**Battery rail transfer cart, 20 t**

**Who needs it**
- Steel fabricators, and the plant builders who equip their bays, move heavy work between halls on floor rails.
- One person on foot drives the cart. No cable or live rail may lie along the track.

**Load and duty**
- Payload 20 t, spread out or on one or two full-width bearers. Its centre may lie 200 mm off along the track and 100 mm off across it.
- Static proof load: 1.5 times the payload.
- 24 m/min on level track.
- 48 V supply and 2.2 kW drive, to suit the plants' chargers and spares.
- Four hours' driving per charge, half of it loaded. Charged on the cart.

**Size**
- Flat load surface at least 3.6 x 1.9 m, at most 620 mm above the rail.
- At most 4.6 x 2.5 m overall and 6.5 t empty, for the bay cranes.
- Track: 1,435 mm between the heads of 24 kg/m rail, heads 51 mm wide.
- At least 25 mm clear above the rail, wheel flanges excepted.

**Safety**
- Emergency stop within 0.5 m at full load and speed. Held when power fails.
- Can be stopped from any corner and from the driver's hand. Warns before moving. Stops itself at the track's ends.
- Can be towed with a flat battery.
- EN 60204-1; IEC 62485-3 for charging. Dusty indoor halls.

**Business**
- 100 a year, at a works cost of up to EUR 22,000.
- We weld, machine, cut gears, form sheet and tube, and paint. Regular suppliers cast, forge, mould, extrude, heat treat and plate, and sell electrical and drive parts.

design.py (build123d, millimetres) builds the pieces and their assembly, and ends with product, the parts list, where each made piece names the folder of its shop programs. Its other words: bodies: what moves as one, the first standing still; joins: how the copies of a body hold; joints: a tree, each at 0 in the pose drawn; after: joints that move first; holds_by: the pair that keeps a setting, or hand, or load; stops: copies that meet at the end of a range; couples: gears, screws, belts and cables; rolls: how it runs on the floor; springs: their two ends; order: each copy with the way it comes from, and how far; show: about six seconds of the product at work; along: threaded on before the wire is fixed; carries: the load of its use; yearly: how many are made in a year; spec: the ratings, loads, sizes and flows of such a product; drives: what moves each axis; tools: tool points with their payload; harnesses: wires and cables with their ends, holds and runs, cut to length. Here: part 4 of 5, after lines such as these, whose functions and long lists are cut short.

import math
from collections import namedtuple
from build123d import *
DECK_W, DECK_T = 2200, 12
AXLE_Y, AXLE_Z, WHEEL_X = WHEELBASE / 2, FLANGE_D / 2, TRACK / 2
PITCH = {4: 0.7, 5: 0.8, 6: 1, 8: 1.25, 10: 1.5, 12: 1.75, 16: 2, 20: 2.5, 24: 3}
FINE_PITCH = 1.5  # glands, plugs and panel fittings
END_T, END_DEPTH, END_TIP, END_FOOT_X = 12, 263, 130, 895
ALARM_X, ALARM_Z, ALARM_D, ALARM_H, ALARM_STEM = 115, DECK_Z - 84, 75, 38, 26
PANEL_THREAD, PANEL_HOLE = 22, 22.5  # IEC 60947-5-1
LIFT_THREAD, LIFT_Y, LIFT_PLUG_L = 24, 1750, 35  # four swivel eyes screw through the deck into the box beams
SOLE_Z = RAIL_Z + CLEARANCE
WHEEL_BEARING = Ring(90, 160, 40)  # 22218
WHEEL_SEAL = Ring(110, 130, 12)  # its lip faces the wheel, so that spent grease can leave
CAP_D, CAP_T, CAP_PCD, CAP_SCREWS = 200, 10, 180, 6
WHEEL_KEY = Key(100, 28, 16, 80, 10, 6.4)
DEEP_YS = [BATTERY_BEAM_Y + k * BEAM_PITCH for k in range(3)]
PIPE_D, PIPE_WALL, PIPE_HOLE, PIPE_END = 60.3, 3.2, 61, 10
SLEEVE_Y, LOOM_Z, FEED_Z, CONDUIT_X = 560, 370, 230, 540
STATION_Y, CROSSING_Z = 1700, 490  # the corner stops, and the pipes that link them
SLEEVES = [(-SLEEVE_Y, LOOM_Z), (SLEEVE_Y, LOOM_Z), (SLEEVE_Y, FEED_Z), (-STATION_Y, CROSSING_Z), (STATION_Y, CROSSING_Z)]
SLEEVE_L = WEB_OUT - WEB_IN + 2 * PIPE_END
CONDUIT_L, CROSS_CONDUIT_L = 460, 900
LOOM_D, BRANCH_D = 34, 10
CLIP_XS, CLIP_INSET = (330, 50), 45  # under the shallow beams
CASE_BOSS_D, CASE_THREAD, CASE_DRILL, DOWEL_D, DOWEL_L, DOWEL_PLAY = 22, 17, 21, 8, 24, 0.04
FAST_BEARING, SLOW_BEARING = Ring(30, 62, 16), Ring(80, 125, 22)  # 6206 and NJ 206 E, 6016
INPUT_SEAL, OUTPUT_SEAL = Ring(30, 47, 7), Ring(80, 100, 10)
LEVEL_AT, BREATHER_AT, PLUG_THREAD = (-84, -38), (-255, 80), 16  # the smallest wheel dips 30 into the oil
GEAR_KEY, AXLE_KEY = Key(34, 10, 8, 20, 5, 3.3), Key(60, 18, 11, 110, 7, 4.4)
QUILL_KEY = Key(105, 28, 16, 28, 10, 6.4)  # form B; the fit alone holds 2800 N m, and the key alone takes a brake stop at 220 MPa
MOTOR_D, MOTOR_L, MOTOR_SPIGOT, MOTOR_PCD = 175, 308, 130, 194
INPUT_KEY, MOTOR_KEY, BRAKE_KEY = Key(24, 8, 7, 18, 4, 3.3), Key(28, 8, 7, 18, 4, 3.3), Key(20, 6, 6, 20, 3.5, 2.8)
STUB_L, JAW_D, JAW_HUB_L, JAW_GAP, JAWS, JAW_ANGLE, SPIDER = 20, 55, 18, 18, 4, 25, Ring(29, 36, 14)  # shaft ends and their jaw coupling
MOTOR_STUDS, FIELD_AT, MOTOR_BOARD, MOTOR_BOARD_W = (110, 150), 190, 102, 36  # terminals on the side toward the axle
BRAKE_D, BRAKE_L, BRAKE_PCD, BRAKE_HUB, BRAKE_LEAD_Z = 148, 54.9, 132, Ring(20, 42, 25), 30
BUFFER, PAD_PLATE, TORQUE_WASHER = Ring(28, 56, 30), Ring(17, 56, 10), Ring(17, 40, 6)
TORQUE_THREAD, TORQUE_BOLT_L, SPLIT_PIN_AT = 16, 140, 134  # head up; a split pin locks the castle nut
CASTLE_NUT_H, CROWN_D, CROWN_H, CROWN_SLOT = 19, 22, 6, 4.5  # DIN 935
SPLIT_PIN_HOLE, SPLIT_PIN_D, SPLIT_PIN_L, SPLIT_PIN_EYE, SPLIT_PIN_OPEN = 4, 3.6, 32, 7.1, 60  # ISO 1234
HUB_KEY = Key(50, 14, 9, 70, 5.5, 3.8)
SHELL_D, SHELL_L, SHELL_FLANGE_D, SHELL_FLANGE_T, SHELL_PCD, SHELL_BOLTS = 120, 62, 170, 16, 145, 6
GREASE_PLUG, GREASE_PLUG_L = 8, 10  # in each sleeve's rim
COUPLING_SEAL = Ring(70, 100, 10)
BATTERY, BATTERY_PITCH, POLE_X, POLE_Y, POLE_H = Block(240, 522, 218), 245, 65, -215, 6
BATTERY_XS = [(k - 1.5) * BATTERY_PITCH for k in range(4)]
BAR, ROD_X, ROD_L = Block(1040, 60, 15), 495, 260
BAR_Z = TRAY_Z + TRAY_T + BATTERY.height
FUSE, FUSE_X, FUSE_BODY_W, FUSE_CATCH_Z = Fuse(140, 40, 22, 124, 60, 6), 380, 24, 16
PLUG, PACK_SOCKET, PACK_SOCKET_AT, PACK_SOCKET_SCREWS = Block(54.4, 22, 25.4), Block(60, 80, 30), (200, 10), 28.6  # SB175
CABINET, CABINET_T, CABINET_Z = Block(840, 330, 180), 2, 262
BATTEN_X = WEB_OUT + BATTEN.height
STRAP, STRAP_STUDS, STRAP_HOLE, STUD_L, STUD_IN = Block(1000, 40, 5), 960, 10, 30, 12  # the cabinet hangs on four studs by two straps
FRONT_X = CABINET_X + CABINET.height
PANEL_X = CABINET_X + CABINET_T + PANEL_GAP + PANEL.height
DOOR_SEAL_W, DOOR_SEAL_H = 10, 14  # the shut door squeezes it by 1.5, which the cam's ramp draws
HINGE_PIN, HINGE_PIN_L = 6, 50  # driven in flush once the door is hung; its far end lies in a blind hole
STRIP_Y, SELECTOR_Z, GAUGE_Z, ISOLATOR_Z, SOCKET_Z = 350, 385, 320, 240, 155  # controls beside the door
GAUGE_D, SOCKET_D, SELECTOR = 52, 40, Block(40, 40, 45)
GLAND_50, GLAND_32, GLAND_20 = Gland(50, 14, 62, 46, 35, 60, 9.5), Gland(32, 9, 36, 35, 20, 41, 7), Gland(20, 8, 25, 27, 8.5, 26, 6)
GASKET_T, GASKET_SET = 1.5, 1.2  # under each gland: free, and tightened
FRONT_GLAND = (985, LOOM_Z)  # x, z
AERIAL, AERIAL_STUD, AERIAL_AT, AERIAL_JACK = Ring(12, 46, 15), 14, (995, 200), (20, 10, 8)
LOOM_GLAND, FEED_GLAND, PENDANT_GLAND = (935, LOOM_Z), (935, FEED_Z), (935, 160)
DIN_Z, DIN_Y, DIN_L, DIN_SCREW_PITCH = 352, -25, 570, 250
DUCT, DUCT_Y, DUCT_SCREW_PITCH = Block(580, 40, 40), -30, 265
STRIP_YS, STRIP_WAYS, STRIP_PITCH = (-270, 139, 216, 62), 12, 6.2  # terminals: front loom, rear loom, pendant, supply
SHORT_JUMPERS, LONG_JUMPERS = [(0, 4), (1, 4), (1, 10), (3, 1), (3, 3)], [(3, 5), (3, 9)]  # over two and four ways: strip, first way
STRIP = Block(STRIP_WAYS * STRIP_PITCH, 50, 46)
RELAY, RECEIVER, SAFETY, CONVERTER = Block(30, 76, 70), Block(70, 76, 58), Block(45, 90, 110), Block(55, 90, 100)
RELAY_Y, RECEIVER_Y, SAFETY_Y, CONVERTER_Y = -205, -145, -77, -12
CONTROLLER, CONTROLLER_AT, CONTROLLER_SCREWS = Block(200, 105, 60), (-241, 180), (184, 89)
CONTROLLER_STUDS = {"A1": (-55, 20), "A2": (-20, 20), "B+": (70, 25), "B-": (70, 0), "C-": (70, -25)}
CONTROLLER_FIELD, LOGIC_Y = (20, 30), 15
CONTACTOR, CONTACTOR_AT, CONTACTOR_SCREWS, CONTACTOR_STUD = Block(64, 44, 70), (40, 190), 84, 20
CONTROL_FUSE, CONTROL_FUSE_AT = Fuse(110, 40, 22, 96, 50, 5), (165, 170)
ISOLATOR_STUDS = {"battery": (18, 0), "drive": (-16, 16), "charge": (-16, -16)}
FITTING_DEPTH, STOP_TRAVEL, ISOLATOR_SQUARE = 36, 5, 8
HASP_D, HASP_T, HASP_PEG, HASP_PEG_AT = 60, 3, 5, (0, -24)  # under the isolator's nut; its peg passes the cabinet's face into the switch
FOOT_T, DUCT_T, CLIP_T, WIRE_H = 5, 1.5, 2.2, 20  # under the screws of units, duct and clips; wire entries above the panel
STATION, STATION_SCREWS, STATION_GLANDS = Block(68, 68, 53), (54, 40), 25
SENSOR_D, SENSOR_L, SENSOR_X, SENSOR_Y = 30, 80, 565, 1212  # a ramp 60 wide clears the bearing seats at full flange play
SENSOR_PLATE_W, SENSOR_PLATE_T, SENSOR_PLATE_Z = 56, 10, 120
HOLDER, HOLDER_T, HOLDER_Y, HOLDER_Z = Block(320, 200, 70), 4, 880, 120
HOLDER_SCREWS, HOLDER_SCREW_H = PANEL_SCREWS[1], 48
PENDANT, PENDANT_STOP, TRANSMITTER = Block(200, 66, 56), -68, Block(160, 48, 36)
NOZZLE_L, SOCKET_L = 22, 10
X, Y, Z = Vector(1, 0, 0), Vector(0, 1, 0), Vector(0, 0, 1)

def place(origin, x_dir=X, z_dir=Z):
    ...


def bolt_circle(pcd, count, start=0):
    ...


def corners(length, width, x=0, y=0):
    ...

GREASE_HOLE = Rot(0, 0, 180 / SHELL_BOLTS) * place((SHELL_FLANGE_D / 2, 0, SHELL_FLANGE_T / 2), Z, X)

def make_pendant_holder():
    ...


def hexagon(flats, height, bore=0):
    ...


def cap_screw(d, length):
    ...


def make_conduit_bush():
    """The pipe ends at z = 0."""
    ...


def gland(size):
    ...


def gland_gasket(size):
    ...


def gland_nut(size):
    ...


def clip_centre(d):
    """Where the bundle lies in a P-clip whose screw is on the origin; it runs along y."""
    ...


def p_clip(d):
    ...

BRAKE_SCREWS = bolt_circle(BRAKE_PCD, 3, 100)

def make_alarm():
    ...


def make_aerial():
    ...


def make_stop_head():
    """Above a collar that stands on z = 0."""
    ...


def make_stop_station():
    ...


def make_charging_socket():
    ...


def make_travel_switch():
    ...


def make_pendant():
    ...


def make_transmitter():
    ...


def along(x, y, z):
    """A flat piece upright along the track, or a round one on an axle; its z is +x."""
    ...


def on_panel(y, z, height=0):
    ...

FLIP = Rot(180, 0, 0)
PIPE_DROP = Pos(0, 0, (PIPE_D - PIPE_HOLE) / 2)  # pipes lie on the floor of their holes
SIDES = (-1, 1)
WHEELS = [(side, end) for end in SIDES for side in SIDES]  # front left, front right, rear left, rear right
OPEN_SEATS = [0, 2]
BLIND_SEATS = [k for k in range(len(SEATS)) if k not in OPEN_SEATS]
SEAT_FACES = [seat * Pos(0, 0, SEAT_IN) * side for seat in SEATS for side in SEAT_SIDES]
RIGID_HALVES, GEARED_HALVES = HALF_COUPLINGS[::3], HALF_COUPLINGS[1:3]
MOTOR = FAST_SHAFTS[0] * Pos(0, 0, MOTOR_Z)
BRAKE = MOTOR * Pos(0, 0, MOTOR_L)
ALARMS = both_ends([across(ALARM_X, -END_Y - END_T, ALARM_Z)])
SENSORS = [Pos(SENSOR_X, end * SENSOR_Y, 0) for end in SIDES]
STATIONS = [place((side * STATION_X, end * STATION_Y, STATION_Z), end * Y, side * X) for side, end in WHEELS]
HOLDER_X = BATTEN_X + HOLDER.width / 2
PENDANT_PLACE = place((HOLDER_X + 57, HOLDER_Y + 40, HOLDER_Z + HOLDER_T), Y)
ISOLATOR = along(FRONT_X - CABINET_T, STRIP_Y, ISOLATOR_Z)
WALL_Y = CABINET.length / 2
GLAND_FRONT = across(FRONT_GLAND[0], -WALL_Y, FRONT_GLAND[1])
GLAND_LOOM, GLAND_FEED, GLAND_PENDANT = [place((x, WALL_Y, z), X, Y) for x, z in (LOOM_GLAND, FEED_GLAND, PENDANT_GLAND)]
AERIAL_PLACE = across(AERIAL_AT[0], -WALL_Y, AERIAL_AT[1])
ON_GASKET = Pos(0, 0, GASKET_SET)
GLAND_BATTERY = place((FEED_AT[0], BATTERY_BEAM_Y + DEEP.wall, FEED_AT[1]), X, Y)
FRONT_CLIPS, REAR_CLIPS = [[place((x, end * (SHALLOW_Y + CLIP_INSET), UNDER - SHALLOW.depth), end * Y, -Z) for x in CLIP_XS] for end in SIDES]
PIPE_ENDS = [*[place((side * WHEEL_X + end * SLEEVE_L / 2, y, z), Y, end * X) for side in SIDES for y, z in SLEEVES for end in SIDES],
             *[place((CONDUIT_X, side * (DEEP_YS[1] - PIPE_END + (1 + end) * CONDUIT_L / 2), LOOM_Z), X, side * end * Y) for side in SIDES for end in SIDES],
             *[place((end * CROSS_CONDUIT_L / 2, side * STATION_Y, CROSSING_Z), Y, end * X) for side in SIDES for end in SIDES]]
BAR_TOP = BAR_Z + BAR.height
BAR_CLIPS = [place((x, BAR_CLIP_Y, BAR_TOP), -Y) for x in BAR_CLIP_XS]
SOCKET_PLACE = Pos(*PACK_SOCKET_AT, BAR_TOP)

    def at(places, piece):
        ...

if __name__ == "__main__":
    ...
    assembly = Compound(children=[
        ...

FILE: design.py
        along(FRONT_X, STRIP_Y, SOCKET_Z) * make_charging_socket(),  # Charging socket-1
        *at([along(FRONT_X, STRIP_Y, SELECTOR_Z), along(FRONT_X + HASP_T, STRIP_Y, ISOLATOR_Z), *[p * Pos(0, 0, -END_T) * FLIP for p in ALARMS]], hexagon(27, 6, PANEL_THREAD)),  # Nut M22
        GLAND_FRONT * gland_gasket(GLAND_50),  # Gasket M50-1
        *at([GLAND_LOOM, GLAND_FEED], gland_gasket(GLAND_32)),  # Gasket M32
        GLAND_PENDANT * gland_gasket(GLAND_20),  # Gasket M20-1
        GLAND_FRONT * ON_GASKET * gland(GLAND_50),  # Gland M50-1
        *at([GLAND_LOOM * ON_GASKET, GLAND_FEED * ON_GASKET, GLAND_BATTERY], gland(GLAND_32)),  # Gland M32
        GLAND_PENDANT * ON_GASKET * gland(GLAND_20),  # Gland M20-1
        GLAND_FRONT * Pos(0, 0, -CABINET_T) * FLIP * gland_nut(GLAND_50),  # Nut M50-1
        along(FRONT_X - CABINET_T, STRIP_Y, SOCKET_Z) * FLIP * hexagon(50, 9.5, SOCKET_D),  # Nut M40-1
        *at([p * Pos(0, 0, -CABINET_T) * FLIP for p in (GLAND_LOOM, GLAND_FEED)], gland_nut(GLAND_32)),  # Nut M32
        GLAND_PENDANT * Pos(0, 0, -CABINET_T) * FLIP * gland_nut(GLAND_20),  # Nut M20-1
        AERIAL_PLACE * make_aerial(),  # Aerial-1
        AERIAL_PLACE * Pos(0, 0, -CABINET_T) * FLIP * hexagon(17, 4, AERIAL.bore),  # Nut M12-1

        *at(ALARMS, make_alarm()),  # Alarm lamp
        *at([p * Pos(0, 0, SOLE_Z) for p in SENSORS], make_travel_switch()),  # Travel switch
        *at([p * q for p in SENSORS for q in (Pos(0, 0, SENSOR_PLATE_Z) * FLIP, Pos(0, 0, SENSOR_PLATE_Z + SENSOR_PLATE_T))], hexagon(36, 5, SENSOR_D)),  # Nut M30
        *at(STATIONS, make_stop_station()),  # Stop station box
        *at([p * Pos(0, 0, STATION.height) for p in STATIONS], make_stop_head()),  # Stop station head
        *at([p * Pos(x, y, FOOT_T) for p in STATIONS for x, y in corners(*STATION_SCREWS)], cap_screw(4, 12)),  # Station screw
        place((HOLDER_X, HOLDER_Y, HOLDER_Z), Y) * make_pendant_holder(),  # Pendant holder-1
        *at([along(BATTEN_X + HOLDER_T, HOLDER_Y + side * HOLDER_SCREWS / 2, HOLDER_Z + HOLDER_SCREW_H) for side in SIDES], cap_screw(8, 16)),  # Holder screw
        PENDANT_PLACE * make_pendant(),  # Pendant-1
        PENDANT_PLACE * Pos(PENDANT_STOP, 0, PENDANT.height) * make_stop_head(),  # Pendant stop head-1
        place((HOLDER_X - 50, HOLDER_Y, HOLDER_Z + HOLDER_T), Y) * make_transmitter(),  # Transmitter-1
        *at([PIPE_DROP * p for p in PIPE_ENDS], make_conduit_bush()),  # Conduit bush
        *at(FRONT_CLIPS, p_clip(LOOM_D)),  # Loom clip
        *at(REAR_CLIPS + BAR_CLIPS, p_clip(BRANCH_D)),  # Cable clip
        *at([p * Pos(0, 0, CLIP_T) for p in FRONT_CLIPS + REAR_CLIPS + BAR_CLIPS], cap_screw(6, 12)),  # Clip screw
    ])


# ======== Wiring
# Rails   B+, B-   48 V, 55 A: four batteries, 70 A fuse, pack plug, isolator (drive, off, charge), contactor, controller; 25 mm2
#         +48V     3 A: isolator, 25 mm2 as far as the 6 A fuse; feeds the converter, the controller's logic and precharge, and the gauge;
#                  back from the supply strip to the controller's C- stud
#         +24V, 0V 5 A at most, from the converter; feeds safety relay, receiver, coils, brake, alarms and travel switches
# Motor   armature from the controller's A1 and A2 (25 mm2), limited to 110 A and to 55 A after 30 s; field from F1 and F2,
#         and the winding's thermal switch back to T1 and T2, which stops the drive (4x1.5); front loom
# Stops   four corners (4x0.5), pendant and radio are in series on two channels, SA0 to SA6 and SB0 to SB6. The safety relay watches
#         them for breaks and shorts and makes RUN, which enables the controller and feeds the contactor's coil and the brake
# Start   after a stop, the START key resets the safety relay, through a contact that is shut only if the contactor has opened
# Coil    between RUN and the controller's COIL output, which closes the contactor after precharge and opens it on a fault
# Brake   from RUN through the brake relay, which the controller's RELEASE output pulls in (2x0.75); front loom
# Alarms  from the controller's ALARM output, from 2 s before the brake lifts until the cart stands (2x0.75); front and rear loom
# Travel  each switch's NC output, pin 2 by IEC 60947-5-2, holds a LIMIT input of the controller high; a ramp or a broken core stops that way (3x0.5)
# Keys    the key selector feeds those of the pendant (10x0.5) or those of the radio; set to the pendant, it bridges the radio's stop
# Radio   aerial outside the steel cabinet, on a coax lead
# Charge  socket, isolator, fuse, batteries; back over C-, the controller's second minus stud. The drive is cut off meanwhile

POWER_WIRE, CONTROL_WIRE, MOTOR_AMPS, CHARGE_AMPS = "25 mm2 flex", "0.75 mm2 flex", 55, 30
GLAND_GRIP = 0.7  # of a gland's height


def point(where, x=0, y=0, z=0):
    return (where * Pos(x, y, z)).position


def wire_end(copy, by, at, out, **more):
    return {"on": copy, "by": by, "at": at, "out": out, **more}


def pole(battery, side, lead=Y):
    return wire_end(f"Battery-{battery + 1}", "ring M8", (BATTERY_XS[battery] + side * POLE_X, POLE_Y, BAR_Z + POLE_H), lead, row=Z)


def fuse_stud(side):
    return wire_end("Main fuse-1", "ring M8", (FUSE_X + side * FUSE.studs / 2, 0, BAR_TOP + FUSE.height), -Y, row=Z)


def control_fuse_stud(side):
    return wire_end("Control fuse-1", "ring M8", point(on_panel(*CONTROL_FUSE_AT), side * CONTROL_FUSE.studs / 2, 0, CONTROL_FUSE.height), Z, row=X)


def socket_contact(side):
    return wire_end("Pack socket-1", "ferrule", point(SOCKET_PLACE, side * PLUG.length / 4, -PACK_SOCKET.width / 2, PACK_SOCKET.height / 2), -Y)


def controller_stud(name, out, lift=0):
    return wire_end("Motor controller-1", "ring M8", point(on_panel(*CONTROLLER_AT), *CONTROLLER_STUDS[name], CONTROLLER.height + POLE_H + lift), out, row=X)


def contactor_stud(side, out, lift=0):
    return wire_end("Contactor-1", "ring M8", point(on_panel(*CONTACTOR_AT), side * CONTACTOR_STUD, 0, CONTACTOR.height + POLE_H + lift), out, row=X)


def isolator_stud(name, out):
    return wire_end("Isolator-1", "ring M8", point(ISOLATOR, *ISOLATOR_STUDS[name], -FITTING_DEPTH), out, row=-X)


def behind_face(copy, z, depth, pitch=10):
    return wire_end(copy, "ferrule", (FRONT_X - depth, STRIP_Y, z), -X, row=Z, pitch=pitch)


def rail_terminals(copy, y, size, side, pitch=STRIP_PITCH):
    """side -1: toward the duct; 1: toward the looms."""
    return wire_end(copy, "ferrule", (PANEL_X + WIRE_H, y, DIN_Z + side * size.width / 2), side * Z, row=Y, pitch=pitch)


def in_gland(copy, where, size):
    return {"by": copy, "at": point(where, z=GLAND_GRIP * size.height), "along": Y}


def in_clip(copy, where, d):
    return {"by": copy, "at": point(where, *clip_centre(d)), "along": X}


def through_beam(side, y, z):
    """A beam sleeve, from outside to inside."""
    return [(side * (WHEEL_X + k * SLEEVE_L / 2), y, z) for k in (1, -1)]


def jumper(name, net, first, second, length, wire, amps, *points):
    return {"name": name, "after": WIRED_AFTER, "ends": {"a": first, "b": second}, "runs": [["a", length, *points, "b"]], "wires": [[net, "a.1", "b.1", wire, amps]]}


def pack_link(name, net, first, second, length, colour):
    return {**jumper(name, net, first, second, length, f"{POWER_WIRE} {colour}", MOTOR_AMPS), "after": PACK_WIRED_AFTER}


def cable(kind, d, strip, to, amps, *cores):
    """From a terminal strip; cores are (way on the strip, pin, colour)."""
    return {"kind": kind, "d": d, "from": "strip", "to": to, "cores": [[TERMINALS[strip][way - 1], str(way), str(pin), colour, amps] for way, pin, colour in cores]}


def pin_to_pin(*nets):
    """Cores for (net, amps), on like pins at both ends."""
    return [[net, str(n), str(n), colour, amps] for n, ((net, amps), colour) in enumerate(zip(nets, COLOURS), 1)]


# The nets on each unit's pins. Each net branches at the first unit here that has it, two wires to a twin ferrule; jumpers bridge like ways that lie side by side.
# Every crimp contact, spade and lug takes one wire.
TERMINALS = {
    "supply": [*2 * ["+48V"], *2 * ["B-"], *4 * ["+24V"], *4 * ["0V"]],
    "pendant": ["SA4", "SA5", "SB4", "SB5", "PENDANT", "FWD", "REV", "FAST", "START"],
    "rear": ["LIMIT2", "+24V", "ALARM", "0V", "0V", "SA2", "SA4", "SB2", "SB4", "RUN", "RUN"],
    "front": ["LIMIT1", "+24V", "ALARM", "0V", "0V", "SA0", "SA2", "SB0", "SB2", "0V", "BRAKE"],
    "relay": ["RELEASE", "0V", "RUN", "BRAKE"],
    "radio": ["+24V", "0V", "SA5", "SA6", "SB5", "SB6", "RADIO", "FWD", "REV", "FAST", "START"],
    "safety": ["+24V", "0V", "SA0", "SA6", "SB0", "SB6", "RESET", "RUN"],
    "converter": ["+24V", "0V", "B-", "+48V"],
    "logic": ["+48V", "+24V", "0V", "RUN", "FWD", "REV", "FAST", "LIMIT1", "LIMIT2", "RELEASE", "COIL", "ALARM"],
    "coil": ["RUN", "COIL", "START", "RESET"],
    "fuse": ["+48V"],
    "minus": ["B-"],
    "gauge": ["+48V", "B-"],
    "selector": ["+24V", "PENDANT", "RADIO", "SA5", "SA6", "SB5", "SB6"],
}
STOP_NETS = [f"S{channel}{n}" for channel in "AB" for n in (0, 2, 4, 5, 6)]
NETS = {"+48V": ("orange", 3), "B-": ("black", 3), "+24V": ("red", 3), "0V": ("blue", 3), "RUN": ("violet", 2.1), "BRAKE": ("brown", 1.7), "ALARM": ("brown", 0.4), "COIL": ("brown", 0.4),
        **dict.fromkeys(STOP_NETS, ("yellow", 0.05)), **dict.fromkeys(("PENDANT", "RADIO", "START", "RESET", "FWD", "REV", "FAST", "LIMIT1", "LIMIT2", "RELEASE"), ("white", 0.1))}
COLOURS = ("brown", "blue", "black", "grey", "white", "red", "yellow", "violet", "pink")
WIRED_AFTER, PACK_WIRED_AFTER = "Pendant-1", "Clip screw-6"
WIRE_X, ROOF_Z = PANEL_X + WIRE_H, CABINET_Z + CABINET.width / 2 - 16


def pack_minus():
    return {
        "name": "Pack minus", "after": PACK_WIRED_AFTER,
        "ends": {"pole": pole(0, -1), "socket": socket_contact(-1)},
        "holds": {f"clip{n}": in_clip(f"Cable clip-{n + 2}", clip, BRANCH_D) for n, clip in enumerate(BAR_CLIPS, 1)},
        "runs": [["pole", 305, "clip1", 245, "clip2", 275, (100, -85, BAR_TOP), "socket"]],
        "wires": [["B-", "pole.1", "socket.1", f"{POWER_WIRE} black", MOTOR_AMPS]],
    }


def battery_feed():
    plug = wire_end("Pack socket-1", "SB175", point(SOCKET_PLACE, 0, PACK_SOCKET.width / 2, PACK_SOCKET.height / 2), Y, row=-X, fitted_in_place=True)
    return {
        "name": "Battery feed", "after": WIRED_AFTER,
        "ends": {"plug": plug, "isolator": isolator_stud("battery", -Z), "controller": controller_stud("B-", Y)},
        "holds": {"beam": in_gland("Gland M32-3", GLAND_BATTERY, GLAND_32), "wall": in_gland("Gland M32-2", GLAND_FEED, GLAND_32),
                  "inside": {"at": (FEED_GLAND[0], WALL_Y - 25, FEED_Z), "along": Y}},
        "runs": [{"via": ["plug", 525, (300, 195, 420), (500, 205, 420), "beam", 800, (550, 440, 380), (525, 515, 275), *through_beam(1, SLEEVE_Y, FEED_Z)[::-1], "wall", 50, "inside"], "cover": "sleeve"},
                 ["inside", 220, (940, 335, 205), (970, 340, 165), (1000, 368, 195), "isolator"], ["inside", 600, (940, 290, 180), (954, 150, 145), (954, -60, 150), "controller"]],
        "wires": [["B+", "plug.1", "isolator.1", f"{POWER_WIRE} red", MOTOR_AMPS], ["B-", "plug.2", "controller.1", f"{POWER_WIRE} black", MOTOR_AMPS]],
    }


def branches(net):
    """The two pins of each of the net's wires."""
    hub, *units = [name for name, pins in TERMINALS.items() if net in pins]
    first = TERMINALS[hub].index(net) + 1
    pins = [f"{name}.{n}" for name in units for n, (before, pin) in enumerate(zip([None, *TERMINALS[name]], TERMINALS[name]), 1) if before != pin == net]
    return [(f"{hub}.{first + k // 2}", pin) for k, pin in enumerate(pins)]


def panel_wiring():
    units = {"front": ("Terminal strip-1", STRIP_YS[0], STRIP), "relay": ("Brake relay-1", RELAY_Y, RELAY), "radio": ("Radio receiver-1", RECEIVER_Y, RECEIVER),
             "safety": ("Safety relay-1", SAFETY_Y, SAFETY), "converter": ("Converter-1", CONVERTER_Y, CONVERTER),
             "supply": ("Terminal strip-4", STRIP_YS[3], STRIP), "rear": ("Terminal strip-2", STRIP_YS[1], STRIP), "pendant": ("Terminal strip-3", STRIP_YS[2], STRIP)}
    taps = {name: y for name, (_, y, _) in units.items()}
    drops = {"relay": 49, "radio": 52, "safety": 42, "converter": 42, "supply": 65, "rear": 65, "pendant": 65}  # from the duct
    names = list(drops)
    return {
        "name": "Panel", "after": f"Long jumper-{len(LONG_JUMPERS)}",  # wired on the bench; the tail to the face is connected in the cabinet
        "ends": {**{name: rail_terminals(copy, y, size, -1, STRIP_PITCH if size is STRIP else 5) for name, (copy, y, size) in units.items()},
                 "logic": wire_end("Motor controller-1", "Mini-Fit 2x8", point(on_panel(*CONTROLLER_AT), CONTROLLER.length / 2, LOGIC_Y, WIRE_H), Y, row=Z),
                 "coil": wire_end("Contactor-1", "spade 6.3", point(on_panel(*CONTACTOR_AT), 0, CONTACTOR.width / 2, WIRE_H), Z, row=Y, pitch=12),
                 "fuse": control_fuse_stud(1), "minus": controller_stud("C-", -Z, 1.5),
                 "gauge": {**behind_face("Battery gauge-1", GAUGE_Z, FITTING_DEPTH), "after": WIRED_AFTER},
                 "selector": {**behind_face("Selector-1", SELECTOR_Z, CABINET_T + SELECTOR.height, 5), "after": WIRED_AFTER}},
        "holds": {**{f"at_{name}": {"at": (WIRE_X, taps[name], CABINET_Z), "along": Y} for name in names}, "face": {"at": (950, 320, GAUGE_Z), "along": X}},
        "runs": [["front", 115, "at_relay"], *[{"via": [f"at_{a}", taps[b] - taps[a], f"at_{b}"], "in": "Wiring duct-1"} for a, b in zip(names, names[1:])],
                 *[[f"at_{name}", length, name] for name, length in drops.items()], ["at_converter", 155, (WIRE_X, CONVERTER_Y - 20, 225), "logic"],
                 ["at_supply", 47, "coil"], ["at_pendant", 90, "fuse"], ["at_converter", 310, (WIRE_X, CONVERTER_Y - 15, 160), (WIRE_X, -100, 115), "minus"],
                 {"via": ["at_pendant", 155, (WIRE_X, DUCT_Y + DUCT.length / 2 + 10, CABINET_Z), "face"], "cover": "spiral"}, ["face", 70, "gauge"], ["face", 95, "selector"]],
        "wires": [[net, a, b, f"{CONTROL_WIRE} {colour}", amps] for net, (colour, amps) in NETS.items() for a, b in branches(net)],
    }


def station_gland(k, side):
    return wire_end(f"Stop station box-{k + 1}", "lead", point(STATIONS[k], side * STATION_GLANDS / 2, 0, -NOZZLE_L), -WHEELS[k][0] * X)


def end_fittings(k):
    """The strip, alarm, travel switch and right stop of one end. k: 0 front, 1 rear."""
    return {"strip": rail_terminals(f"Terminal strip-{k + 1}", STRIP_YS[k], STRIP, 1), "stop": station_gland(2 * k + 1, -1),
            "alarm": wire_end(f"Alarm lamp-{k + 1}", "M12 4", point(ALARMS[k], z=-ALARM_STEM - SOCKET_L), -SIDES[k] * Y),
            "switch": wire_end(f"Travel switch-{k + 1}", "M12 4", point(SENSORS[k], z=SOLE_Z + SENSOR_L + SOCKET_L), Z)}


def end_cables(strip):
    return [cable("2x0.75 cable", 5.6, strip, "alarm", 0.2, (3, 1, "brown"), (4, 3, "blue")), cable("3x0.5 screened cable", 5.6, strip, "switch", 0.1, (2, 1, "brown"), (5, 3, "blue"), (1, 2, "white")),
            cable("4x0.5 cable", 5.7, strip, "stop", 0.05, *[(5 + n, n, colour) for n, colour in enumerate(COLOURS[:4], 1)])]


def end_holds(end):
    return {"wheel": {"at": (CONDUIT_X, end * (SENSOR_Y - 50), LOOM_Z), "along": Y}, "corner": {"at": (CONDUIT_X - 20, end * (AXLE_Y + 40), LOOM_Z - 5), "along": Y}}


def end_branches(end):
    return [["wheel", 195, "switch"], ["corner", 773, (510, end * 1610, 372), (520, end * 1680, 440), *through_beam(1, end * STATION_Y, CROSSING_Z)[::-1], "stop"]]


def through_conduit(end):
    return [(CONDUIT_X, end * (DEEP_YS[1] - PIPE_END + run), LOOM_Z) for run in (0, CONDUIT_L)]


def front_loom():
    clip_y, clip_z = tuple(point(FRONT_CLIPS[0], *clip_centre(LOOM_D)))[1:]
    return {
        "name": "Front loom", "after": WIRED_AFTER,
        "ends": {**end_fittings(0), **{name: controller_stud(name, Z) for name in ("A1", "A2")},
                 **{name: wire_end("Motor frame-1", "ring M8", point(MOTOR, MOTOR_BOARD + POLE_H, 0, z), Z, row=Y) for name, z in zip(("M1", "M2"), MOTOR_STUDS)},
                 "F": wire_end("Motor controller-1", "ferrule", point(on_panel(*CONTROLLER_AT), *CONTROLLER_FIELD, CONTROLLER.height + POLE_H), Z, row=Y, pitch=STRIP_PITCH),
                 "field": wire_end("Motor frame-1", "ferrule", point(MOTOR, MOTOR_BOARD - POLE_H, MOTOR_BOARD_W / 2, FIELD_AT), Z, row=X, pitch=STRIP_PITCH),
                 "brake": wire_end("Brake magnet-1", "lead", point(BRAKE, BRAKE_D / 2, 0, BRAKE_LEAD_Z), Y)},
        "holds": {"inside": {"at": (FRONT_GLAND[0], 30 - WALL_Y, LOOM_Z), "along": Y}, "wall": in_gland("Gland M50-1", GLAND_FRONT, GLAND_50),
                  **end_holds(-1), "drive": {"at": (CLIP_XS[1] - 70, clip_y, clip_z), "along": X},
                  **{f"clip{n}": in_clip(f"Loom clip-{n}", clip, LOOM_D) for n, clip in enumerate(FRONT_CLIPS, 1)}},
        "runs": [["strip", 200, (935, -295, ROOF_Z), "inside"], ["A1", 200, "inside"], ["A2", 225, "inside"], ["F", 255, "inside"],
                 {"via": ["inside", 63, "wall", 1080, (950, -535, LOOM_Z), *through_beam(1, -SLEEVE_Y, LOOM_Z), (565, -588, LOOM_Z), *through_conduit(-1), "wheel", 288, "corner", 233, "clip1", 283, "clip2", 71, "drive"], "cover": "conduit 26"},
                 *end_branches(-1), ["drive", 260, "M1"], ["drive", 235, "M2"], ["drive", 205, "field"],
                 ["drive", 330, (-60, -1550, 290), (30, -1570, 205), "brake"], ["drive", 510, (-70, -1610, 365), (30, -1760, 380), "alarm"]],
        "wires": [[net, f"{net}.1", f"{stud}.1", f"{POWER_WIRE} black", MOTOR_AMPS] for net, stud in (("A1", "M1"), ("A2", "M2"))],
        "cables": [*end_cables("front"), cable("2x0.75 cable", 5.6, "front", "brake", 1.7, (11, 1, "brown"), (10, 2, "blue")),
                   {"kind": "4x1.5 cable", "d": 8, "from": "F", "to": "field", "cores": pin_to_pin(("F1", 6), ("F2", 6), ("T1", 0.1), ("T2", 0.1))}],
    }


def rear_loom():
    return {
        "name": "Rear loom", "after": WIRED_AFTER,
        "ends": end_fittings(1),
        "holds": {"wall": in_gland("Gland M32-1", GLAND_LOOM, GLAND_32), **end_holds(1), **{f"clip{n}": in_clip(f"Cable clip-{n}", clip, BRANCH_D) for n, clip in enumerate(REAR_CLIPS, 1)}},
        "runs": [["strip", 351, (930, 164, ROOF_Z), "wall"], {"via": ["wall", 1055, *through_beam(1, SLEEVE_Y, LOOM_Z), *through_conduit(1), "wheel", 288, "corner"], "cover": "conduit 14"}, *end_branches(1),
                 {"via": ["corner", 240, "clip1", 283, "clip2", 505, (-70, 1610, 372), (-115, 1740, 400), "alarm"], "cover": "conduit 7"}],
        "cables": end_cables("rear"),
    }


def stop_link(k):
    """From the right stop of one end to its left one, and back."""
    y, nets = SIDES[k] * STATION_Y, [(f"S{channel}{2 * k + n}", 0.05) for channel in "AB" for n in (1, 2)]
    return {
        "name": f"Stop link {k + 1}", "after": WIRED_AFTER,
        "ends": {"right": station_gland(2 * k + 1, 1), "left": station_gland(2 * k, 1)},
        "runs": [["right", 1996, *through_beam(1, y, CROSSING_Z), *[(side * CROSS_CONDUIT_L / 2, y, CROSSING_Z) for side in (1, -1)], *through_beam(-1, y, CROSSING_Z)[::-1], "left"]],
        "cables": [{"kind": "4x0.5 cable", "d": 5.7, "from": "right", "to": "left", "cores": pin_to_pin(*nets)}],
    }


def pendant_lead():
    """Its spare length lies coiled in the holder."""
    turn = [(948, 790), (948, 980), (915, 1020), (882, 980), (882, 790), (915, 745)]
    coil = [(x, y, 172 - 1.7 * k) for k, (x, y) in enumerate(4 * turn)]
    return {
        "name": "Pendant lead", "after": WIRED_AFTER,
        "ends": {"strip": rail_terminals("Terminal strip-3", STRIP_YS[2], STRIP, 1),
                 "pendant": wire_end("Pendant-1", "lead", point(PENDANT_PLACE, -PENDANT.length / 2 - NOZZLE_L, 0, PENDANT.height / 2), -Y)},
        "holds": {"wall": in_gland("Gland M20-1", GLAND_PENDANT, GLAND_20)},
        "runs": [["strip", 432, (899, 253, ROOF_Z), (889, 320, 340), (894, 345, 200), "wall"], ["wall", 2700, (935, 715, 202), *coil, (990, 742, 145), "pendant"]],
        "cables": [cable("10x0.5 cable", 8.3, "pendant", "pendant", 0.1, *[(n, n, colour) for n, colour in enumerate(COLOURS, 1)])],
    }


def aerial_lead():
    jack = point(on_panel(RECEIVER_Y, DIN_Z, RECEIVER.height), *AERIAL_JACK)
    return {
        "name": "Aerial lead", "after": WIRED_AFTER,
        "ends": {"aerial": wire_end("Aerial-1", "lead", point(AERIAL_PLACE, z=-AERIAL_STUD), Y), "radio": wire_end("Radio receiver-1", "SMA", jack, X)},
        "runs": [["aerial", 385, (1019, -300, 220), (1019, -175, 340), "radio"]],
        "cables": [{"kind": "RG174 coax", "d": 2.8, "from": "aerial", "to": "radio"}],
    }


HARNESSES = [
    *[pack_link(f"Battery link {k + 1}", f"LINK{k + 1}", pole(k, 1), pole(k + 1, -1), 180, "black") for k in range(3)],
    pack_link("Fuse lead", "BATTERY", pole(3, 1), fuse_stud(1), 205, "red"), pack_link("Pack plus", "B+", fuse_stud(-1), socket_contact(1), 215, "red"),
    pack_minus(), battery_feed(),
    jumper("Contactor lead", "DRIVE", isolator_stud("drive", -Y), contactor_stud(1, Y), 275, f"{POWER_WIRE} red", MOTOR_AMPS),
    jumper("Controller lead", "POWER", contactor_stud(-1, -Y), controller_stud("B+", Y), 176, f"{POWER_WIRE} red", MOTOR_AMPS),
    jumper("Control lead", "DRIVE", contactor_stud(1, Z, 1.5), control_fuse_stud(-1), 165, f"{POWER_WIRE} red", 3),
    jumper("Charging plus", "CHARGE", behind_face("Charging socket-1", SOCKET_Z + 9, FITTING_DEPTH), isolator_stud("charge", -Y), 165, f"{POWER_WIRE} red", CHARGE_AMPS, (975, 290, 190)),
    jumper("Charging minus", "B-", behind_face("Charging socket-1", SOCKET_Z - 9, FITTING_DEPTH), controller_stud("C-", Y), 556, f"{POWER_WIRE} black", CHARGE_AMPS, (960, 280, 130), (955, -60, 130)),
    panel_wiring(), front_loom(), rear_loom(), stop_link(0), stop_link(1), pendant_lead(), aerial_lead(),
]


# ======== The product

def copies(name, *numbers):
    return [f"{name}-{n}" for n in numbers]


def run_of(name, count, batch=0):
    """The batch-th run of so many copies."""
    return copies(name, *range(batch * count + 1, (batch + 1) * count + 1))


def made(material, finish, *names):
    return {name: {"folder": name.lower().replace(" ", "_"), "material": material, "finish": finish} for name in names}


def unit(name, material, finish, grams, **more):
    return {"bought": name, "material": material, "finish": finish, "grams": grams, **more}


def thread(male, d, pitch, start, end, at=(0, 0)):
    return [{"male": male, "d": d, "pitch": pitch, "from": [*at, start], "to": [*at, end]}]


def bought_key(key, form="A"):
    grams = round((key.length - 0.21 * key.width * (form == "A")) * key.width * key.height * 0.00785)
    return unit(f"parallel key DIN6885 {form} {key.width} x {key.height} x {key.length}, steel C45", "steel C45", STEEL, grams)


def bought_seal(size, grams, form="AS"):
    return unit("rotary shaft seal {} x {} x {}, type {}, nbr".format(*size, form), "rubber NBR", "black rubber", grams)


def bought_bearing(piece, name, size, grams):
    return {f"{piece} {ring}": unit("{}, {} x {} x {}".format(name, *size), "bearing steel 100Cr6", STEEL, round(share * grams)) for ring, share in (("inner", 0.3), ("outer", 0.7))}


def bought_gland(size, cable, grams):
    return {f"Gland M{size.thread}": unit(f"nylon cable gland body M{size.thread} x 1.5, for {cable} mm", "PA6", BLACK_PLASTIC, grams, threads=thread(True, size.thread, FINE_PITCH, 0, -size.length)),
            f"Gasket M{size.thread}": unit(f"flat gland gasket M{size.thread}, {GASKET_T} thick", "rubber EPDM", "black rubber", round(grams / 40, 1)),
            f"Nut M{size.thread}": unit(f"gland locknut M{size.thread} x 1.5", "PA6", BLACK_PLASTIC, round(grams / 7), threads=thread(False, size.thread, FINE_PITCH, 0, size.nut_height))}


YELLOW, RED, BLACK, GREY, STEEL = "#f9b807 paint", "#c8201e paint", "#1b1b1b paint", "#d4d6d2 paint", "bright steel"
BLACK_PLASTIC, GREY_PLASTIC, RED_PLASTIC = "black plastic", "grey plastic", "#d0141c plastic"
MOTOR_NAME = "DC traction motor, separately excited, 48 V 2.2 kW 1500 rpm, 14 N m, 55 A, with thermal cut-out"
BRAKE_NAME = "spring-applied brake 32 N m, 24 V, bore 20, 148 x 54.9, with spring-return hand release"
HINGE_NAME, LOCK_NAME = "weld-on hinge for a driven pin, 12 mm barrel, 60 long", "keyed cabinet cam lock, 19 mm barrel, 35 mm cam"
STATION_NAME, SELECTOR_NAME = "boxed twist-release emergency stop button, 2 NC contacts, 24 V 3 A", "key selector switch 22 mm, 2 positions, 4 contacts, 24 V 3 A"
ISOLATOR_NAME, PENDANT_NAME = "battery isolator switch drive-off-charge 48 V 200 A, with padlock hasp at off", "pendant station, 4 keys and emergency stop with 2 NC contacts, 24 V 5 A, IP65"

PIECES = {
    **made("mild steel S235", YELLOW, "Deck plate", "Hatch", "Hatch rib", "End plate", "Tow lug", "Skirt", "Beam web", "Top flange", "Bottom flange", "Diaphragm", "End diaphragm",
           "Seat plate", "Bearing pad", "Pad packer", "Beam sleeve", "Outrigger", "Gusset", "End gusset", "Stop bracket", "Switch bracket", "Batten"),
    **made("mild steel S235", "#4a2c22 paint", "Battery beam", "Tray ledge", "Cross beam", "End beam", "Deep rib", "End rib", "Conduit", "Cross conduit", "Drive bracket", "Bracket foot"),
    **made("mild steel S235", BLACK, "Battery tray", "Tray cleat", "Tray lug", "Clamp bar"),
    **made("structural steel S355", "zinc steel", "Torque tube"),
    **made("structural steel S355", "blackened steel", "Pad plate"),
    **made("steel DC01", STEEL, "Seat shim"),
    **made("alloy steel 42CrMo4", "steel", "Wheel"),
    **made("alloy steel 42CrMo4", BLACK, "Long drive shaft", "Short drive shaft", "Idle shaft"),
    **made("ductile iron", BLACK, "Bearing seat"),
    **made("steel C45", BLACK, "Blind cap", "Open cap", "Cross shaft", "Rigid hub", "Coupling hub", "Coupling sleeve"),

    **made("steel C45", STEEL, "Wheel spacer", "Output sleeve", "Output spacer", "Input spacer", "Thrust ring"),
    **made("steel C45", BLACK, "Reducer cap"),
    **made("cast iron", RED, "Gear case", "Case cover", "Motor bell"),
    **made("case-hardening steel 16MnCr5", STEEL, "Input pinion", "Second pinion", "Third pinion", "First wheel", "Second wheel", "Output wheel"),
    **made("steel DC01", GREY, "Cabinet shell", "Cabinet front end", "Cabinet rear end", "Cabinet face", "Cabinet door"),
    **made("aluminium 5052-H32", "aluminium", "Rating plate", "Mounting panel"),
    **made("mild steel S235", GREY, "Cabinet strap", "Pendant holder"),
    **{name: {"bought": size} for name, size in {
        "Hatch screw": "ISO10642 M12x25", "Cap bolt": "ISO4017 M10x25", "Seat washer": "ISO7089 M20", "Seat bolt": "ISO4017 M20x55", "Coupling bolt": "ISO4017 M10x45",
        "Coupling nut": "ISO7040 M10", "Case dowel": f"ISO2338 {DOWEL_D}x{DOWEL_L}", "Case bolt": "ISO4762 M8x25", "Cap O ring": "ORING 58.5x2", "Reducer cap bolt": "ISO4017 M6x20",
        "Bell screw": "ISO4762 M8x25", "Motor screw": "ISO4762 M8x30", "Brake screw": "ISO4762 M6x65", "Tray bolt": "ISO4017 M12x25",
        "Tie rod": f"ROD M10x{ROD_L}", "Tie nut": "ISO7040 M10", "Fuse bolt": "ISO4017 M6x16", "Socket screw": "ISO4762 M6x40", "Cabinet stud": f"ROD M8x{STUD_L}",
        "Hatch plug": f"ISO4026 M12x{DECK_T}", "Deck plug": f"ISO4026 M{LIFT_THREAD}x{LIFT_PLUG_L}", "Grease plug": f"ISO4026 M{GREASE_PLUG}x{GREASE_PLUG_L}",
        "Panel screw": "ISO7045 M5x8", "Unit screw": "ISO7045 M5x12", "Station screw": "ISO4762 M4x12", "Holder screw": "ISO4762 M8x16", "Clip screw": "ISO4762 M6x12"}.items()},
    **{f"{name} key": bought_key(key) for name, key in (("Wheel", WHEEL_KEY), ("Hub", HUB_KEY), ("Gear", GEAR_KEY), ("Axle", AXLE_KEY), ("Motor", MOTOR_KEY), ("Brake", BRAKE_KEY))},
    "Output key": bought_key(QUILL_KEY, "B"),
    "Wheel seal": bought_seal(WHEEL_SEAL, 95, "A"), "Cap seal": bought_seal(OUTPUT_SEAL, 62), "Output seal": bought_seal(OUTPUT_SEAL, 62),
    "Coupling seal": bought_seal(COUPLING_SEAL, 75), "Input seal": bought_seal(INPUT_SEAL, 15),
    **{f"{name} jaw hub": unit(f"short jaw coupling hub, size 24, {JAW_D} across, keyed bore {key.shaft}", "steel C45", STEEL, grams) for name, key, grams in (("Input", INPUT_KEY, 315), ("Motor", MOTOR_KEY, 290))},
    "Jaw spider": unit("jaw coupling spider, size 24, 98 Shore A, 60 N m, 120 N m at most", "TPU", RED_PLASTIC, 14),
    **bought_bearing("Wheel bearing", "spherical roller bearing 22218", WHEEL_BEARING, 3400),
    **bought_bearing("Pinion bearing", "ball bearing 6206", FAST_BEARING, 200),
    **bought_bearing("Roller bearing", "cylindrical roller bearing NJ206 E", FAST_BEARING, 205),
    **bought_bearing("Output bearing", "ball bearing 6016", SLOW_BEARING, 850),
    "Axle circlip": unit("shaft circlip DIN 471 60 x 2, groove 57 x 2.15", "spring steel", "blackened steel", 13, flexible=True),
    "Grease nipple": unit("cone-head grease nipple, M8 x 1", "zinc steel", "zinc steel", 4.4, threads=thread(True, 8, 1, -5.5, 0)),
    "Oil plug": unit("screw plug DIN908 M16x1.5, steel, hexagon socket 8", "mild steel S235", "zinc steel", 22, threads=thread(True, PLUG_THREAD, FINE_PITCH, 0, -12)),
    "Breather": unit("elbow breather plug M16x1.5", "brass", "brass", 55, threads=thread(True, PLUG_THREAD, FINE_PITCH, 0, -12)),
    "Torque pad": unit(f"hollow rubber spring {BUFFER.outside} x {BUFFER.bore} x {BUFFER.width}, 80 Shore A", "rubber NBR", "black rubber", 67),
    "Torque washer": unit("heavy washer DIN 7349 M16, {} x {} x {}".format(*TORQUE_WASHER), "zinc steel", "zinc steel", 48),
    "Torque bolt": unit(f"hexagon bolt M{TORQUE_THREAD} x {TORQUE_BOLT_L}, class 8.8, drilled shank, GB/T 31.1", "bolt steel 23MnB4", "blackened steel", 255,
                        threads=thread(True, TORQUE_THREAD, PITCH[TORQUE_THREAD], 44 - TORQUE_BOLT_L, -TORQUE_BOLT_L)),
    "Castle nut": unit(f"castle nut DIN 935 M{TORQUE_THREAD}, class 8", "steel C45", "blackened steel", 39, threads=thread(False, TORQUE_THREAD, PITCH[TORQUE_THREAD], 0, CASTLE_NUT_H)),
    "Split pin": unit(f"opened split pin ISO1234 {SPLIT_PIN_HOLE} x {SPLIT_PIN_L}, zinc-plated steel", "mild steel", "zinc steel", 3, set=True),
    "Motor frame": unit(MOTOR_NAME, "steel and copper", "#565e6c paint", 26000, threads=[t for spot in BRAKE_SCREWS for t in thread(False, 6, 1, MOTOR_L, MOTOR_L - 15, spot)]),
    "Motor armature": unit(MOTOR_NAME, "steel and copper", "copper", 12500),
    "Motor brush band": unit(MOTOR_NAME, "zinc steel", "brass", 280),
    "Brake magnet": unit(BRAKE_NAME, "mild steel S235", "blackened steel", 2830), "Brake plate": unit(BRAKE_NAME, "zinc steel", "zinc steel", 955),
    "Brake lever": unit(BRAKE_NAME, "mild steel S235", "blackened steel", 190), "Brake pivot": unit(BRAKE_NAME, "zinc steel", "zinc steel", 13),
    "Brake return spring": unit(BRAKE_NAME, "stainless spring steel 301", "stainless steel", 3),
    "Brake disc": unit(BRAKE_NAME, "steel hub, aluminium disc with linings", BLACK_PLASTIC, 415),
    "Battery": unit("sealed lead-acid traction battery 12 V 210 Ah, 522 x 240 x 218", "ABS", "dark grey plastic", 66000),
    "Main fuse": unit("fuse holder with slow ANL fuse 70 A, 80 V DC", "PA6", BLACK_PLASTIC, 160),
    "Fuse cover": unit("snap-on cover for an ANL holder", "PC", "clear", 16),
    "Control fuse": unit("fuse holder with bolted-tag fuse 6 A, 80 V DC", "PA6", BLACK_PLASTIC, 110),
    "Pack socket": unit("battery connector SB175, 2 poles, 175 A", "PC", "#2b5fa8 plastic", 160),
    "Terminal boot": unit("push-on rubber terminal boot for an M8 stud and a 25 mm2 lug", "rubber EPDM", "black rubber", 11),
    "Door seal": unit(f"self-adhesive hollow door seal {DOOR_SEAL_W} x {DOOR_SEAL_H}", "rubber EPDM", "black rubber", 130),
    "Panel stud": unit("weld stud M8 x 25, ISO 13918 PT, steel 4.8, copper plated", "mild steel S235", "copper", 10, threads=thread(True, 8, PITCH[8], 2, 25)),
    "Flange nut": unit("serrated flange nut M8, class 8, zinc plated, DIN 6923", "zinc steel", "zinc steel", 7.9, threads=thread(False, 8, PITCH[8], 0, 8)),
    "Plug ring": unit("flat sealing ring DIN 7603 16 x 20 x 1.5, copper, for M16", "copper", "copper", 1.5),
    "Aerial": unit("puck aerial 433 MHz, 46 x 15, M12 stud with gasket, SMA lead", "ABS", BLACK_PLASTIC, 60, threads=thread(True, AERIAL.bore, 1, 0, -AERIAL_STUD)),
    "Nut M12": unit("panel nut M12 x 1", "brass", "nickel", 4, threads=thread(False, AERIAL.bore, 1, 0, 4)),
    "Hinge pin half": unit(HINGE_NAME, "mild steel S235", GREY, 21), "Hinge door half": unit(HINGE_NAME, "mild steel S235", GREY, 32),
    "Hinge pin": unit(f"half-length grooved pin ISO 8745 {HINGE_PIN} x {HINGE_PIN_L}", "stainless steel 303", "stainless steel", 11),
    "Lock barrel": unit(LOCK_NAME, "zinc", "chrome", 18, threads=thread(True, 19, 1, 0, -16)), "Lock plug": unit(LOCK_NAME, "zinc", "chrome", 13),
    "Lock cam": unit(LOCK_NAME, "zinc steel", "zinc steel", 10), "Lock nut": unit(LOCK_NAME, "zinc steel", "zinc steel", 3, threads=thread(False, 19, 1, 0, 3)),
    "Panel spacer": unit("spacer sleeve 10.5 x 18 x 6, steel", "zinc steel", "zinc steel", 8),
    "DIN rail": unit(f"DIN rail EN 60715 35 x 7.5, {DIN_L} long", "zinc steel", "zinc steel", 190),
    "Wiring duct": unit(f"wiring duct 40 x 40 with lid, {DUCT.length} long", "PVC", GREY_PLASTIC, 170),
    "Motor controller": unit("reversing DC motor controller 48 V, limited to 110 A, with overload trip, precharge, and field, coil, brake and alarm outputs", "aluminium", "dark grey paint", 2400),
    "Contactor": unit("DC contactor 48 V 125 A, coil 24 V 8 W with suppressor, 1 NC mirror contact", "PA6", BLACK_PLASTIC, 450),
    "Terminal strip": unit(f"{STRIP_WAYS} rail terminal blocks 4 mm2, 32 A, for twin ferrules to 2 x 1.5 mm2", "PA6", GREY_PLASTIC, 100),
    **{f"{name} jumper": unit(f"insulated plug-in jumper for rail terminal blocks, {ways} poles, 32 A", "copper", RED_PLASTIC, ways) for name, ways in (("Short", 2), ("Long", 4))},
    "Brake relay": unit("relay with socket and varistor, coil 24 V, 2 contacts 8 A", "PA6", "#e08a1e plastic", 85),
    "Radio receiver": unit("radio remote receiver 24 V 3 W, 100 m, relay outputs on 2.5 mm2 screw terminals", "ABS", "#2b5fa8 plastic", 240),
    "Converter": unit("DC-DC converter 48 V to 24 V, 120 W, current-limited", "aluminium", "aluminium", 520),
    "Safety relay": unit("two-channel safety relay 24 V 2 W, cross-fault detection, monitored reset, contacts 6 A", "PA6", "yellow plastic", 260),
    "Selector": unit(SELECTOR_NAME, "PA6", BLACK_PLASTIC, 75, threads=thread(True, PANEL_THREAD, FINE_PITCH, 0, 14)), "Selector key": unit(SELECTOR_NAME, "brass", "nickel", 24),
    "Transmitter": unit("handheld radio transmitter 433 MHz, 4 keys and stop, with its own cells", "ABS", "yellow plastic", 220),
    "Stop station box": unit(STATION_NAME, "ABS", "yellow plastic", 120), "Stop station head": unit(STATION_NAME, "PA6", RED_PLASTIC, 14),
    "Pendant": unit(PENDANT_NAME, "ABS", "light grey plastic", 420), "Pendant stop head": unit(PENDANT_NAME, "PA6", RED_PLASTIC, 14),
    "Battery gauge": unit("battery gauge 52 mm, 48 V, with low-charge alarm", "ABS", BLACK_PLASTIC, 70, threads=thread(True, GAUGE_D, FINE_PITCH, 0, -FITTING_DEPTH)),
    "Gauge ring": unit("knurled panel nut M52 x 1.5", "ABS", BLACK_PLASTIC, 6, threads=thread(False, GAUGE_D, FINE_PITCH, 0, 6)),
    "Isolator": unit(ISOLATOR_NAME, "PA6", BLACK_PLASTIC, 260, threads=thread(True, PANEL_THREAD, FINE_PITCH, 0, 14)),
    "Isolator spindle": unit(ISOLATOR_NAME, "PA6", BLACK_PLASTIC, 3), "Isolator key": unit(ISOLATOR_NAME, "PA6", RED_PLASTIC, 17),
    "Isolator hasp": unit(ISOLATOR_NAME, "mild steel S235", "yellow paint", 75),
    "Charging socket": unit("panel charging socket with cap, 2 poles, 48 V 80 A", "PA6", BLACK_PLASTIC, 130, threads=thread(True, SOCKET_D, FINE_PITCH, 0, -FITTING_DEPTH)),
    "Nut M22": unit("panel nut M22 x 1.5", "PA6", BLACK_PLASTIC, 3, threads=thread(False, PANEL_THREAD, FINE_PITCH, 0, 6)),
    "Nut M30": unit("sensor nut M30 x 1.5", "brass", "nickel", 17, threads=thread(False, SENSOR_D, FINE_PITCH, 0, 5)),
    "Nut M40": unit("panel nut M40 x 1.5", "PA6", BLACK_PLASTIC, 11, threads=thread(False, SOCKET_D, FINE_PITCH, 0, 9.5)),
    **bought_gland(GLAND_50, "28 to 38", 105), **bought_gland(GLAND_32, "11 to 21", 32), **bought_gland(GLAND_20, "7 to 13", 13),
    "Alarm lamp": unit("sound-and-light alarm, red LED lamp 75 mm, 24 V 5 W", "PC", RED_PLASTIC, 140, threads=thread(True, PANEL_THREAD, FINE_PITCH, 0, -ALARM_STEM)),
    "Travel switch": unit("inductive proximity switch M30 x 80, 24 V, PNP NC on M12 pin 2, flush, range 15", "brass", "#a8352c plastic", 190, threads=thread(True, SENSOR_D, FINE_PITCH, 0, SENSOR_L)),
    "Conduit bush": unit("push-on rubber end bush for 2 inch steel conduit", "rubber EPDM", "black rubber", 11),
    "Loom clip": unit(f"rubber-lined P-clip for {LOOM_D} mm, M6", "zinc steel", "zinc steel", 20),
    "Cable clip": unit(f"rubber-lined P-clip for {BRANCH_D} mm, M6", "zinc steel", "zinc steel", 10),
}

JOINS = []


def put(names, way, travel, **joins):
    """A step of the order. weld=[...], press=[...] and so on join each of its copies to those named."""
    names = [names] if isinstance(names, str) else names
    JOINS.extend([name, other, kind] for kind, others in joins.items() for name in names for other in others)
    return {"put": names, "from": way, "travel": travel}


def group(name, *steps):
    return {"group": name, "steps": list(steps)}


def put_bearing(name, number, way, travel, shaft):
    JOINS.append([f"{name} inner-{number}", shaft, "press"])
    return put([f"{name} inner-{number}", f"{name} outer-{number}"], way, travel)


def box_beam(k):
    """k: 0 left, 1 right."""
    out, (inner, outer), top, sole = SIDES[k] * X, run_of("Beam web", 2, k), f"Top flange-{k + 1}", f"Bottom flange-{k + 1}"
    steps = [{"put": [inner]}, put(top, out, 100, weld=[inner]),
             put(run_of("Diaphragm", 6, k) + run_of("End diaphragm", 2, k), out, 200, weld=[inner, top]),
             put(outer, out, 100, weld=[top, *run_of("Diaphragm", 6, k), *run_of("End diaphragm", 2, k)]),
             put(sole, -Z, 60, weld=[inner, outer]), put(run_of("Beam sleeve", len(SLEEVES), k), out, 250, weld=[inner, outer])]
    for n, end in enumerate(SIDES, 2 * k):
        plate = f"Seat plate-{n + 1}"
        steps.append(put(plate, end * Y, 760, weld=[inner, outer, sole, f"End diaphragm-{n + 1}"]))
    return group(f"beam {k + 1}", *steps)


INNER_WEBS, DECK, HATCH = copies("Beam web", 1, 3), "Deck plate-1", "Hatch-1"


def frame_half(k):
    """Cross beams and ribs from the middle outward, then the end plate. k: 0 front, 1 rear."""
    beams = [f"Battery beam-{k + 1}", *run_of("Cross beam", 2, k), f"End beam-{k + 1}"]
    rows = [run_of(name, 3, 2 * k + n) for name in ("Deep rib", "End rib") for n in (0, 1)]
    steps, before = [], []
    for beam, ribs in zip(beams, rows):
        steps.append(put(beam, Z, 450, weld=INNER_WEBS + before))
        if beam == beams[2]:
            steps.append(put(f"Conduit-{k + 1}", SIDES[k] * Y, 1400, weld=beams[1:3]))
        step = put(ribs, SIDES[k] * Y, 1800, weld=[beam])
        if beam == beams[3]:  # these ribs come threaded on the cross conduit
            conduit = f"Cross conduit-{k + 1}"
            steps.append(group(f"conduit ribs {k + 1}", {"put": [conduit]}, *[put(rib, -SIDES[k] * X, CROSS_CONDUIT_L, weld=[conduit]) for rib in ribs]))
            step["put"] = [f"@conduit ribs {k + 1}"]
        steps.append(step)
        before = ribs
    return [*steps, put(f"End plate-{k + 1}", SIDES[k] * Y, 100, weld=[*run_of("Beam web", 4), *copies("Seat plate", k + 1, k + 3), *before])]


def gussets(k):
    """k: 0 right, 1 left."""
    return [*run_of("Outrigger", 2, k), *run_of("Gusset", 4, k), *run_of("End gusset", 6, k)]


def set_pads():
    """The frame's last welds, which stop short of the threads. The finished pads are bolted to one setting jig that stands for both axles."""
    steps = []
    for n, end in enumerate(2 * SIDES):
        for packer, pad in zip(run_of("Pad packer", 4, n), run_of("Bearing pad", 4, n)):
            JOINS.extend([[packer, f"Seat plate-{n + 1}", "weld"], [pad, packer, "weld"]])
            steps += [{"put": [name], "path": [20 * (end * Y - Z), -400 * Z]} for name in (packer, pad)]
    return steps


def geared_half(k, way):
    hub, sleeve = f"Coupling hub-{k}", f"Coupling sleeve-{k}"
    JOINS.append([hub, "Cross shaft-1", "press"])
    return [put(f"Hub key-{k}", -Y, 30),
            group(f"half coupling {k}", {"put": [sleeve]}, put(f"Grease plug-{k}", Plane(GEARED_HALVES[k - 1] * GREASE_HOLE).z_dir, 30),
                  put(f"Coupling seal-{k}", -way, 30, press=[sleeve]), put(hub, way, 100)),
            put(f"@half coupling {k}", way, 100)]


def rigid_half(k, way):
    return [put(f"Hub key-{k + 2}", -Y, 30), put(f"Rigid hub-{k}", way, 100, press=[SHAFTS[k - 1]])]


def bolt_coupling(k, way):
    """Each bolt and nut is brought up beside the shaft, in front of it or behind it."""
    return [{"put": [copy], "path": [side * 50 * way, -math.copysign(60, x) * Y, -300 * Z]} for name, side in (("bolt", 1), ("nut", -1))
            for copy, (x, _) in zip(run_of(f"Coupling {name}", SHELL_BOLTS, k), bolt_circle(SHELL_PCD, SHELL_BOLTS))]


SHAFTS = ["Long drive shaft-1", "Short drive shaft-1", "Idle shaft-1", "Idle shaft-2"]
CAP_NAMES = {**{k: f"Open cap-{n}" for n, k in enumerate(OPEN_SEATS, 1)}, **{k: f"Blind cap-{n}" for n, k in enumerate(BLIND_SEATS, 1)}}


def wheel_unit(k, *more):
    out, shaft = WHEELS[k][0] * X, SHAFTS[k]
    steps = [{"put": [shaft]}, put(f"Wheel key-{k + 1}", -Y, 40), put(f"Wheel-{k + 1}", out, 200, press=[shaft]), put(f"Wheel spacer-{k + 1}", out, 100)]
    for seat, way in ((2 * k, -out), (2 * k + 1, out)):
        n, cap, travel = seat + 1, CAP_NAMES[seat], 480
        steps += [group(f"seat {n}", {"put": [f"Bearing seat-{n}"]}, put(f"Wheel seal-{n}", way, 90, press=[f"Bearing seat-{n}"])), put(f"@seat {n}", way, travel),
                  put_bearing("Wheel bearing", n, way, travel, shaft), put(cap, way, travel),
                  put([*run_of("Cap bolt", CAP_SCREWS, seat), f"Grease nipple-{n}"], way, 40)]
        if seat in OPEN_SEATS:
            steps.append(put(f"Cap seal-{k + 1}", way, travel, press=[cap]))
    return group(f"wheel unit {k + 1}", *steps, *more)


def mount_wheel_unit(k, **more):
    """Up onto the pads' tongues; then a shim into each groove, and one bolt from below and one from the end in each seat."""
    steps = [{**put(f"@wheel unit {k + 1}", -Z, 400), **more}]
    for n in range(4 * k, 4 * k + 4):
        face = Plane(SEAT_FACES[n])
        steps += [put(f"Seat shim-{n + 1}", -face.x_dir, 700), put(f"Seat washer-{n + 1}", -face.z_dir, 80), put(f"Seat bolt-{n + 1}", -face.z_dir, 80)]
    return steps


def from_inside(names, *moves):
    """From the cart's right side, then by these moves, the last of them first."""
    return {"put": names, "path": [*moves, (250, 0, 0)]}


CASE, COVER, QUILL_NAME, TRAY_NAME = "Gear case-1", "Case cover-1", "Output sleeve-1", "Battery tray-1"
PINIONS = ["Input pinion-1", "Second pinion-1", "Third pinion-1"]
PIPES = [*run_of("Beam sleeve", 2 * len(SLEEVES)), *run_of("Conduit", 2), *run_of("Cross conduit", 2)]
FRAME_STEPS = [
    box_beam(0), {"put": ["@beam 1"]}, box_beam(1), put("@beam 2", X, 100), *frame_half(0), *frame_half(1),
    put(gussets(0), X, 100, weld=["Beam web-4"]), put(gussets(1), -X, 100, weld=["Beam web-2"]),
    *[put(f"Stop bracket-{k + 1}", WHEELS[k][0] * X, 100, weld=[f"End gusset-{n}"]) for k, n in enumerate((12, 3, 9, 6))],
    put(DECK, Z, 100, weld=[*run_of("Beam web", 4), *run_of("End plate", 2), *run_of("Cross beam", 4), *run_of("Battery beam", 2), *run_of("End beam", 2),
                            *run_of("Deep rib", 12), *run_of("End rib", 12), *gussets(0), *gussets(1)]),
    *[put(f"Skirt-{k + 1}", side * X, 100, weld=[DECK, *run_of("End plate", 2), *gussets(1 - k)]) for k, side in enumerate(SIDES)],
    *[put(f"Tray ledge-{n}", -Z, 150, weld=[f"Battery beam-{n}"]) for n in (1, 2)], put("Tow lug-1", Y, 50, weld=["End plate-2"]),
    put(run_of("Switch bracket", 2), -X, 100, weld=["Beam web-3"]), put(run_of("Batten", 3), X, 300, weld=["Beam web-4"]), *set_pads(),
    put("Drive bracket-1", -Z, 400, weld=[DECK]), put("Bracket foot-1", -Z, 250, weld=["Drive bracket-1"]),  # placed by the pads' jig; the foot is welded from outside, along the web and both flanges
    *[put(f"Conduit bush-{n + 1}", Plane(end).z_dir, 12, press=[PIPES[n // 2]]) for n, end in enumerate(PIPE_ENDS)],
]
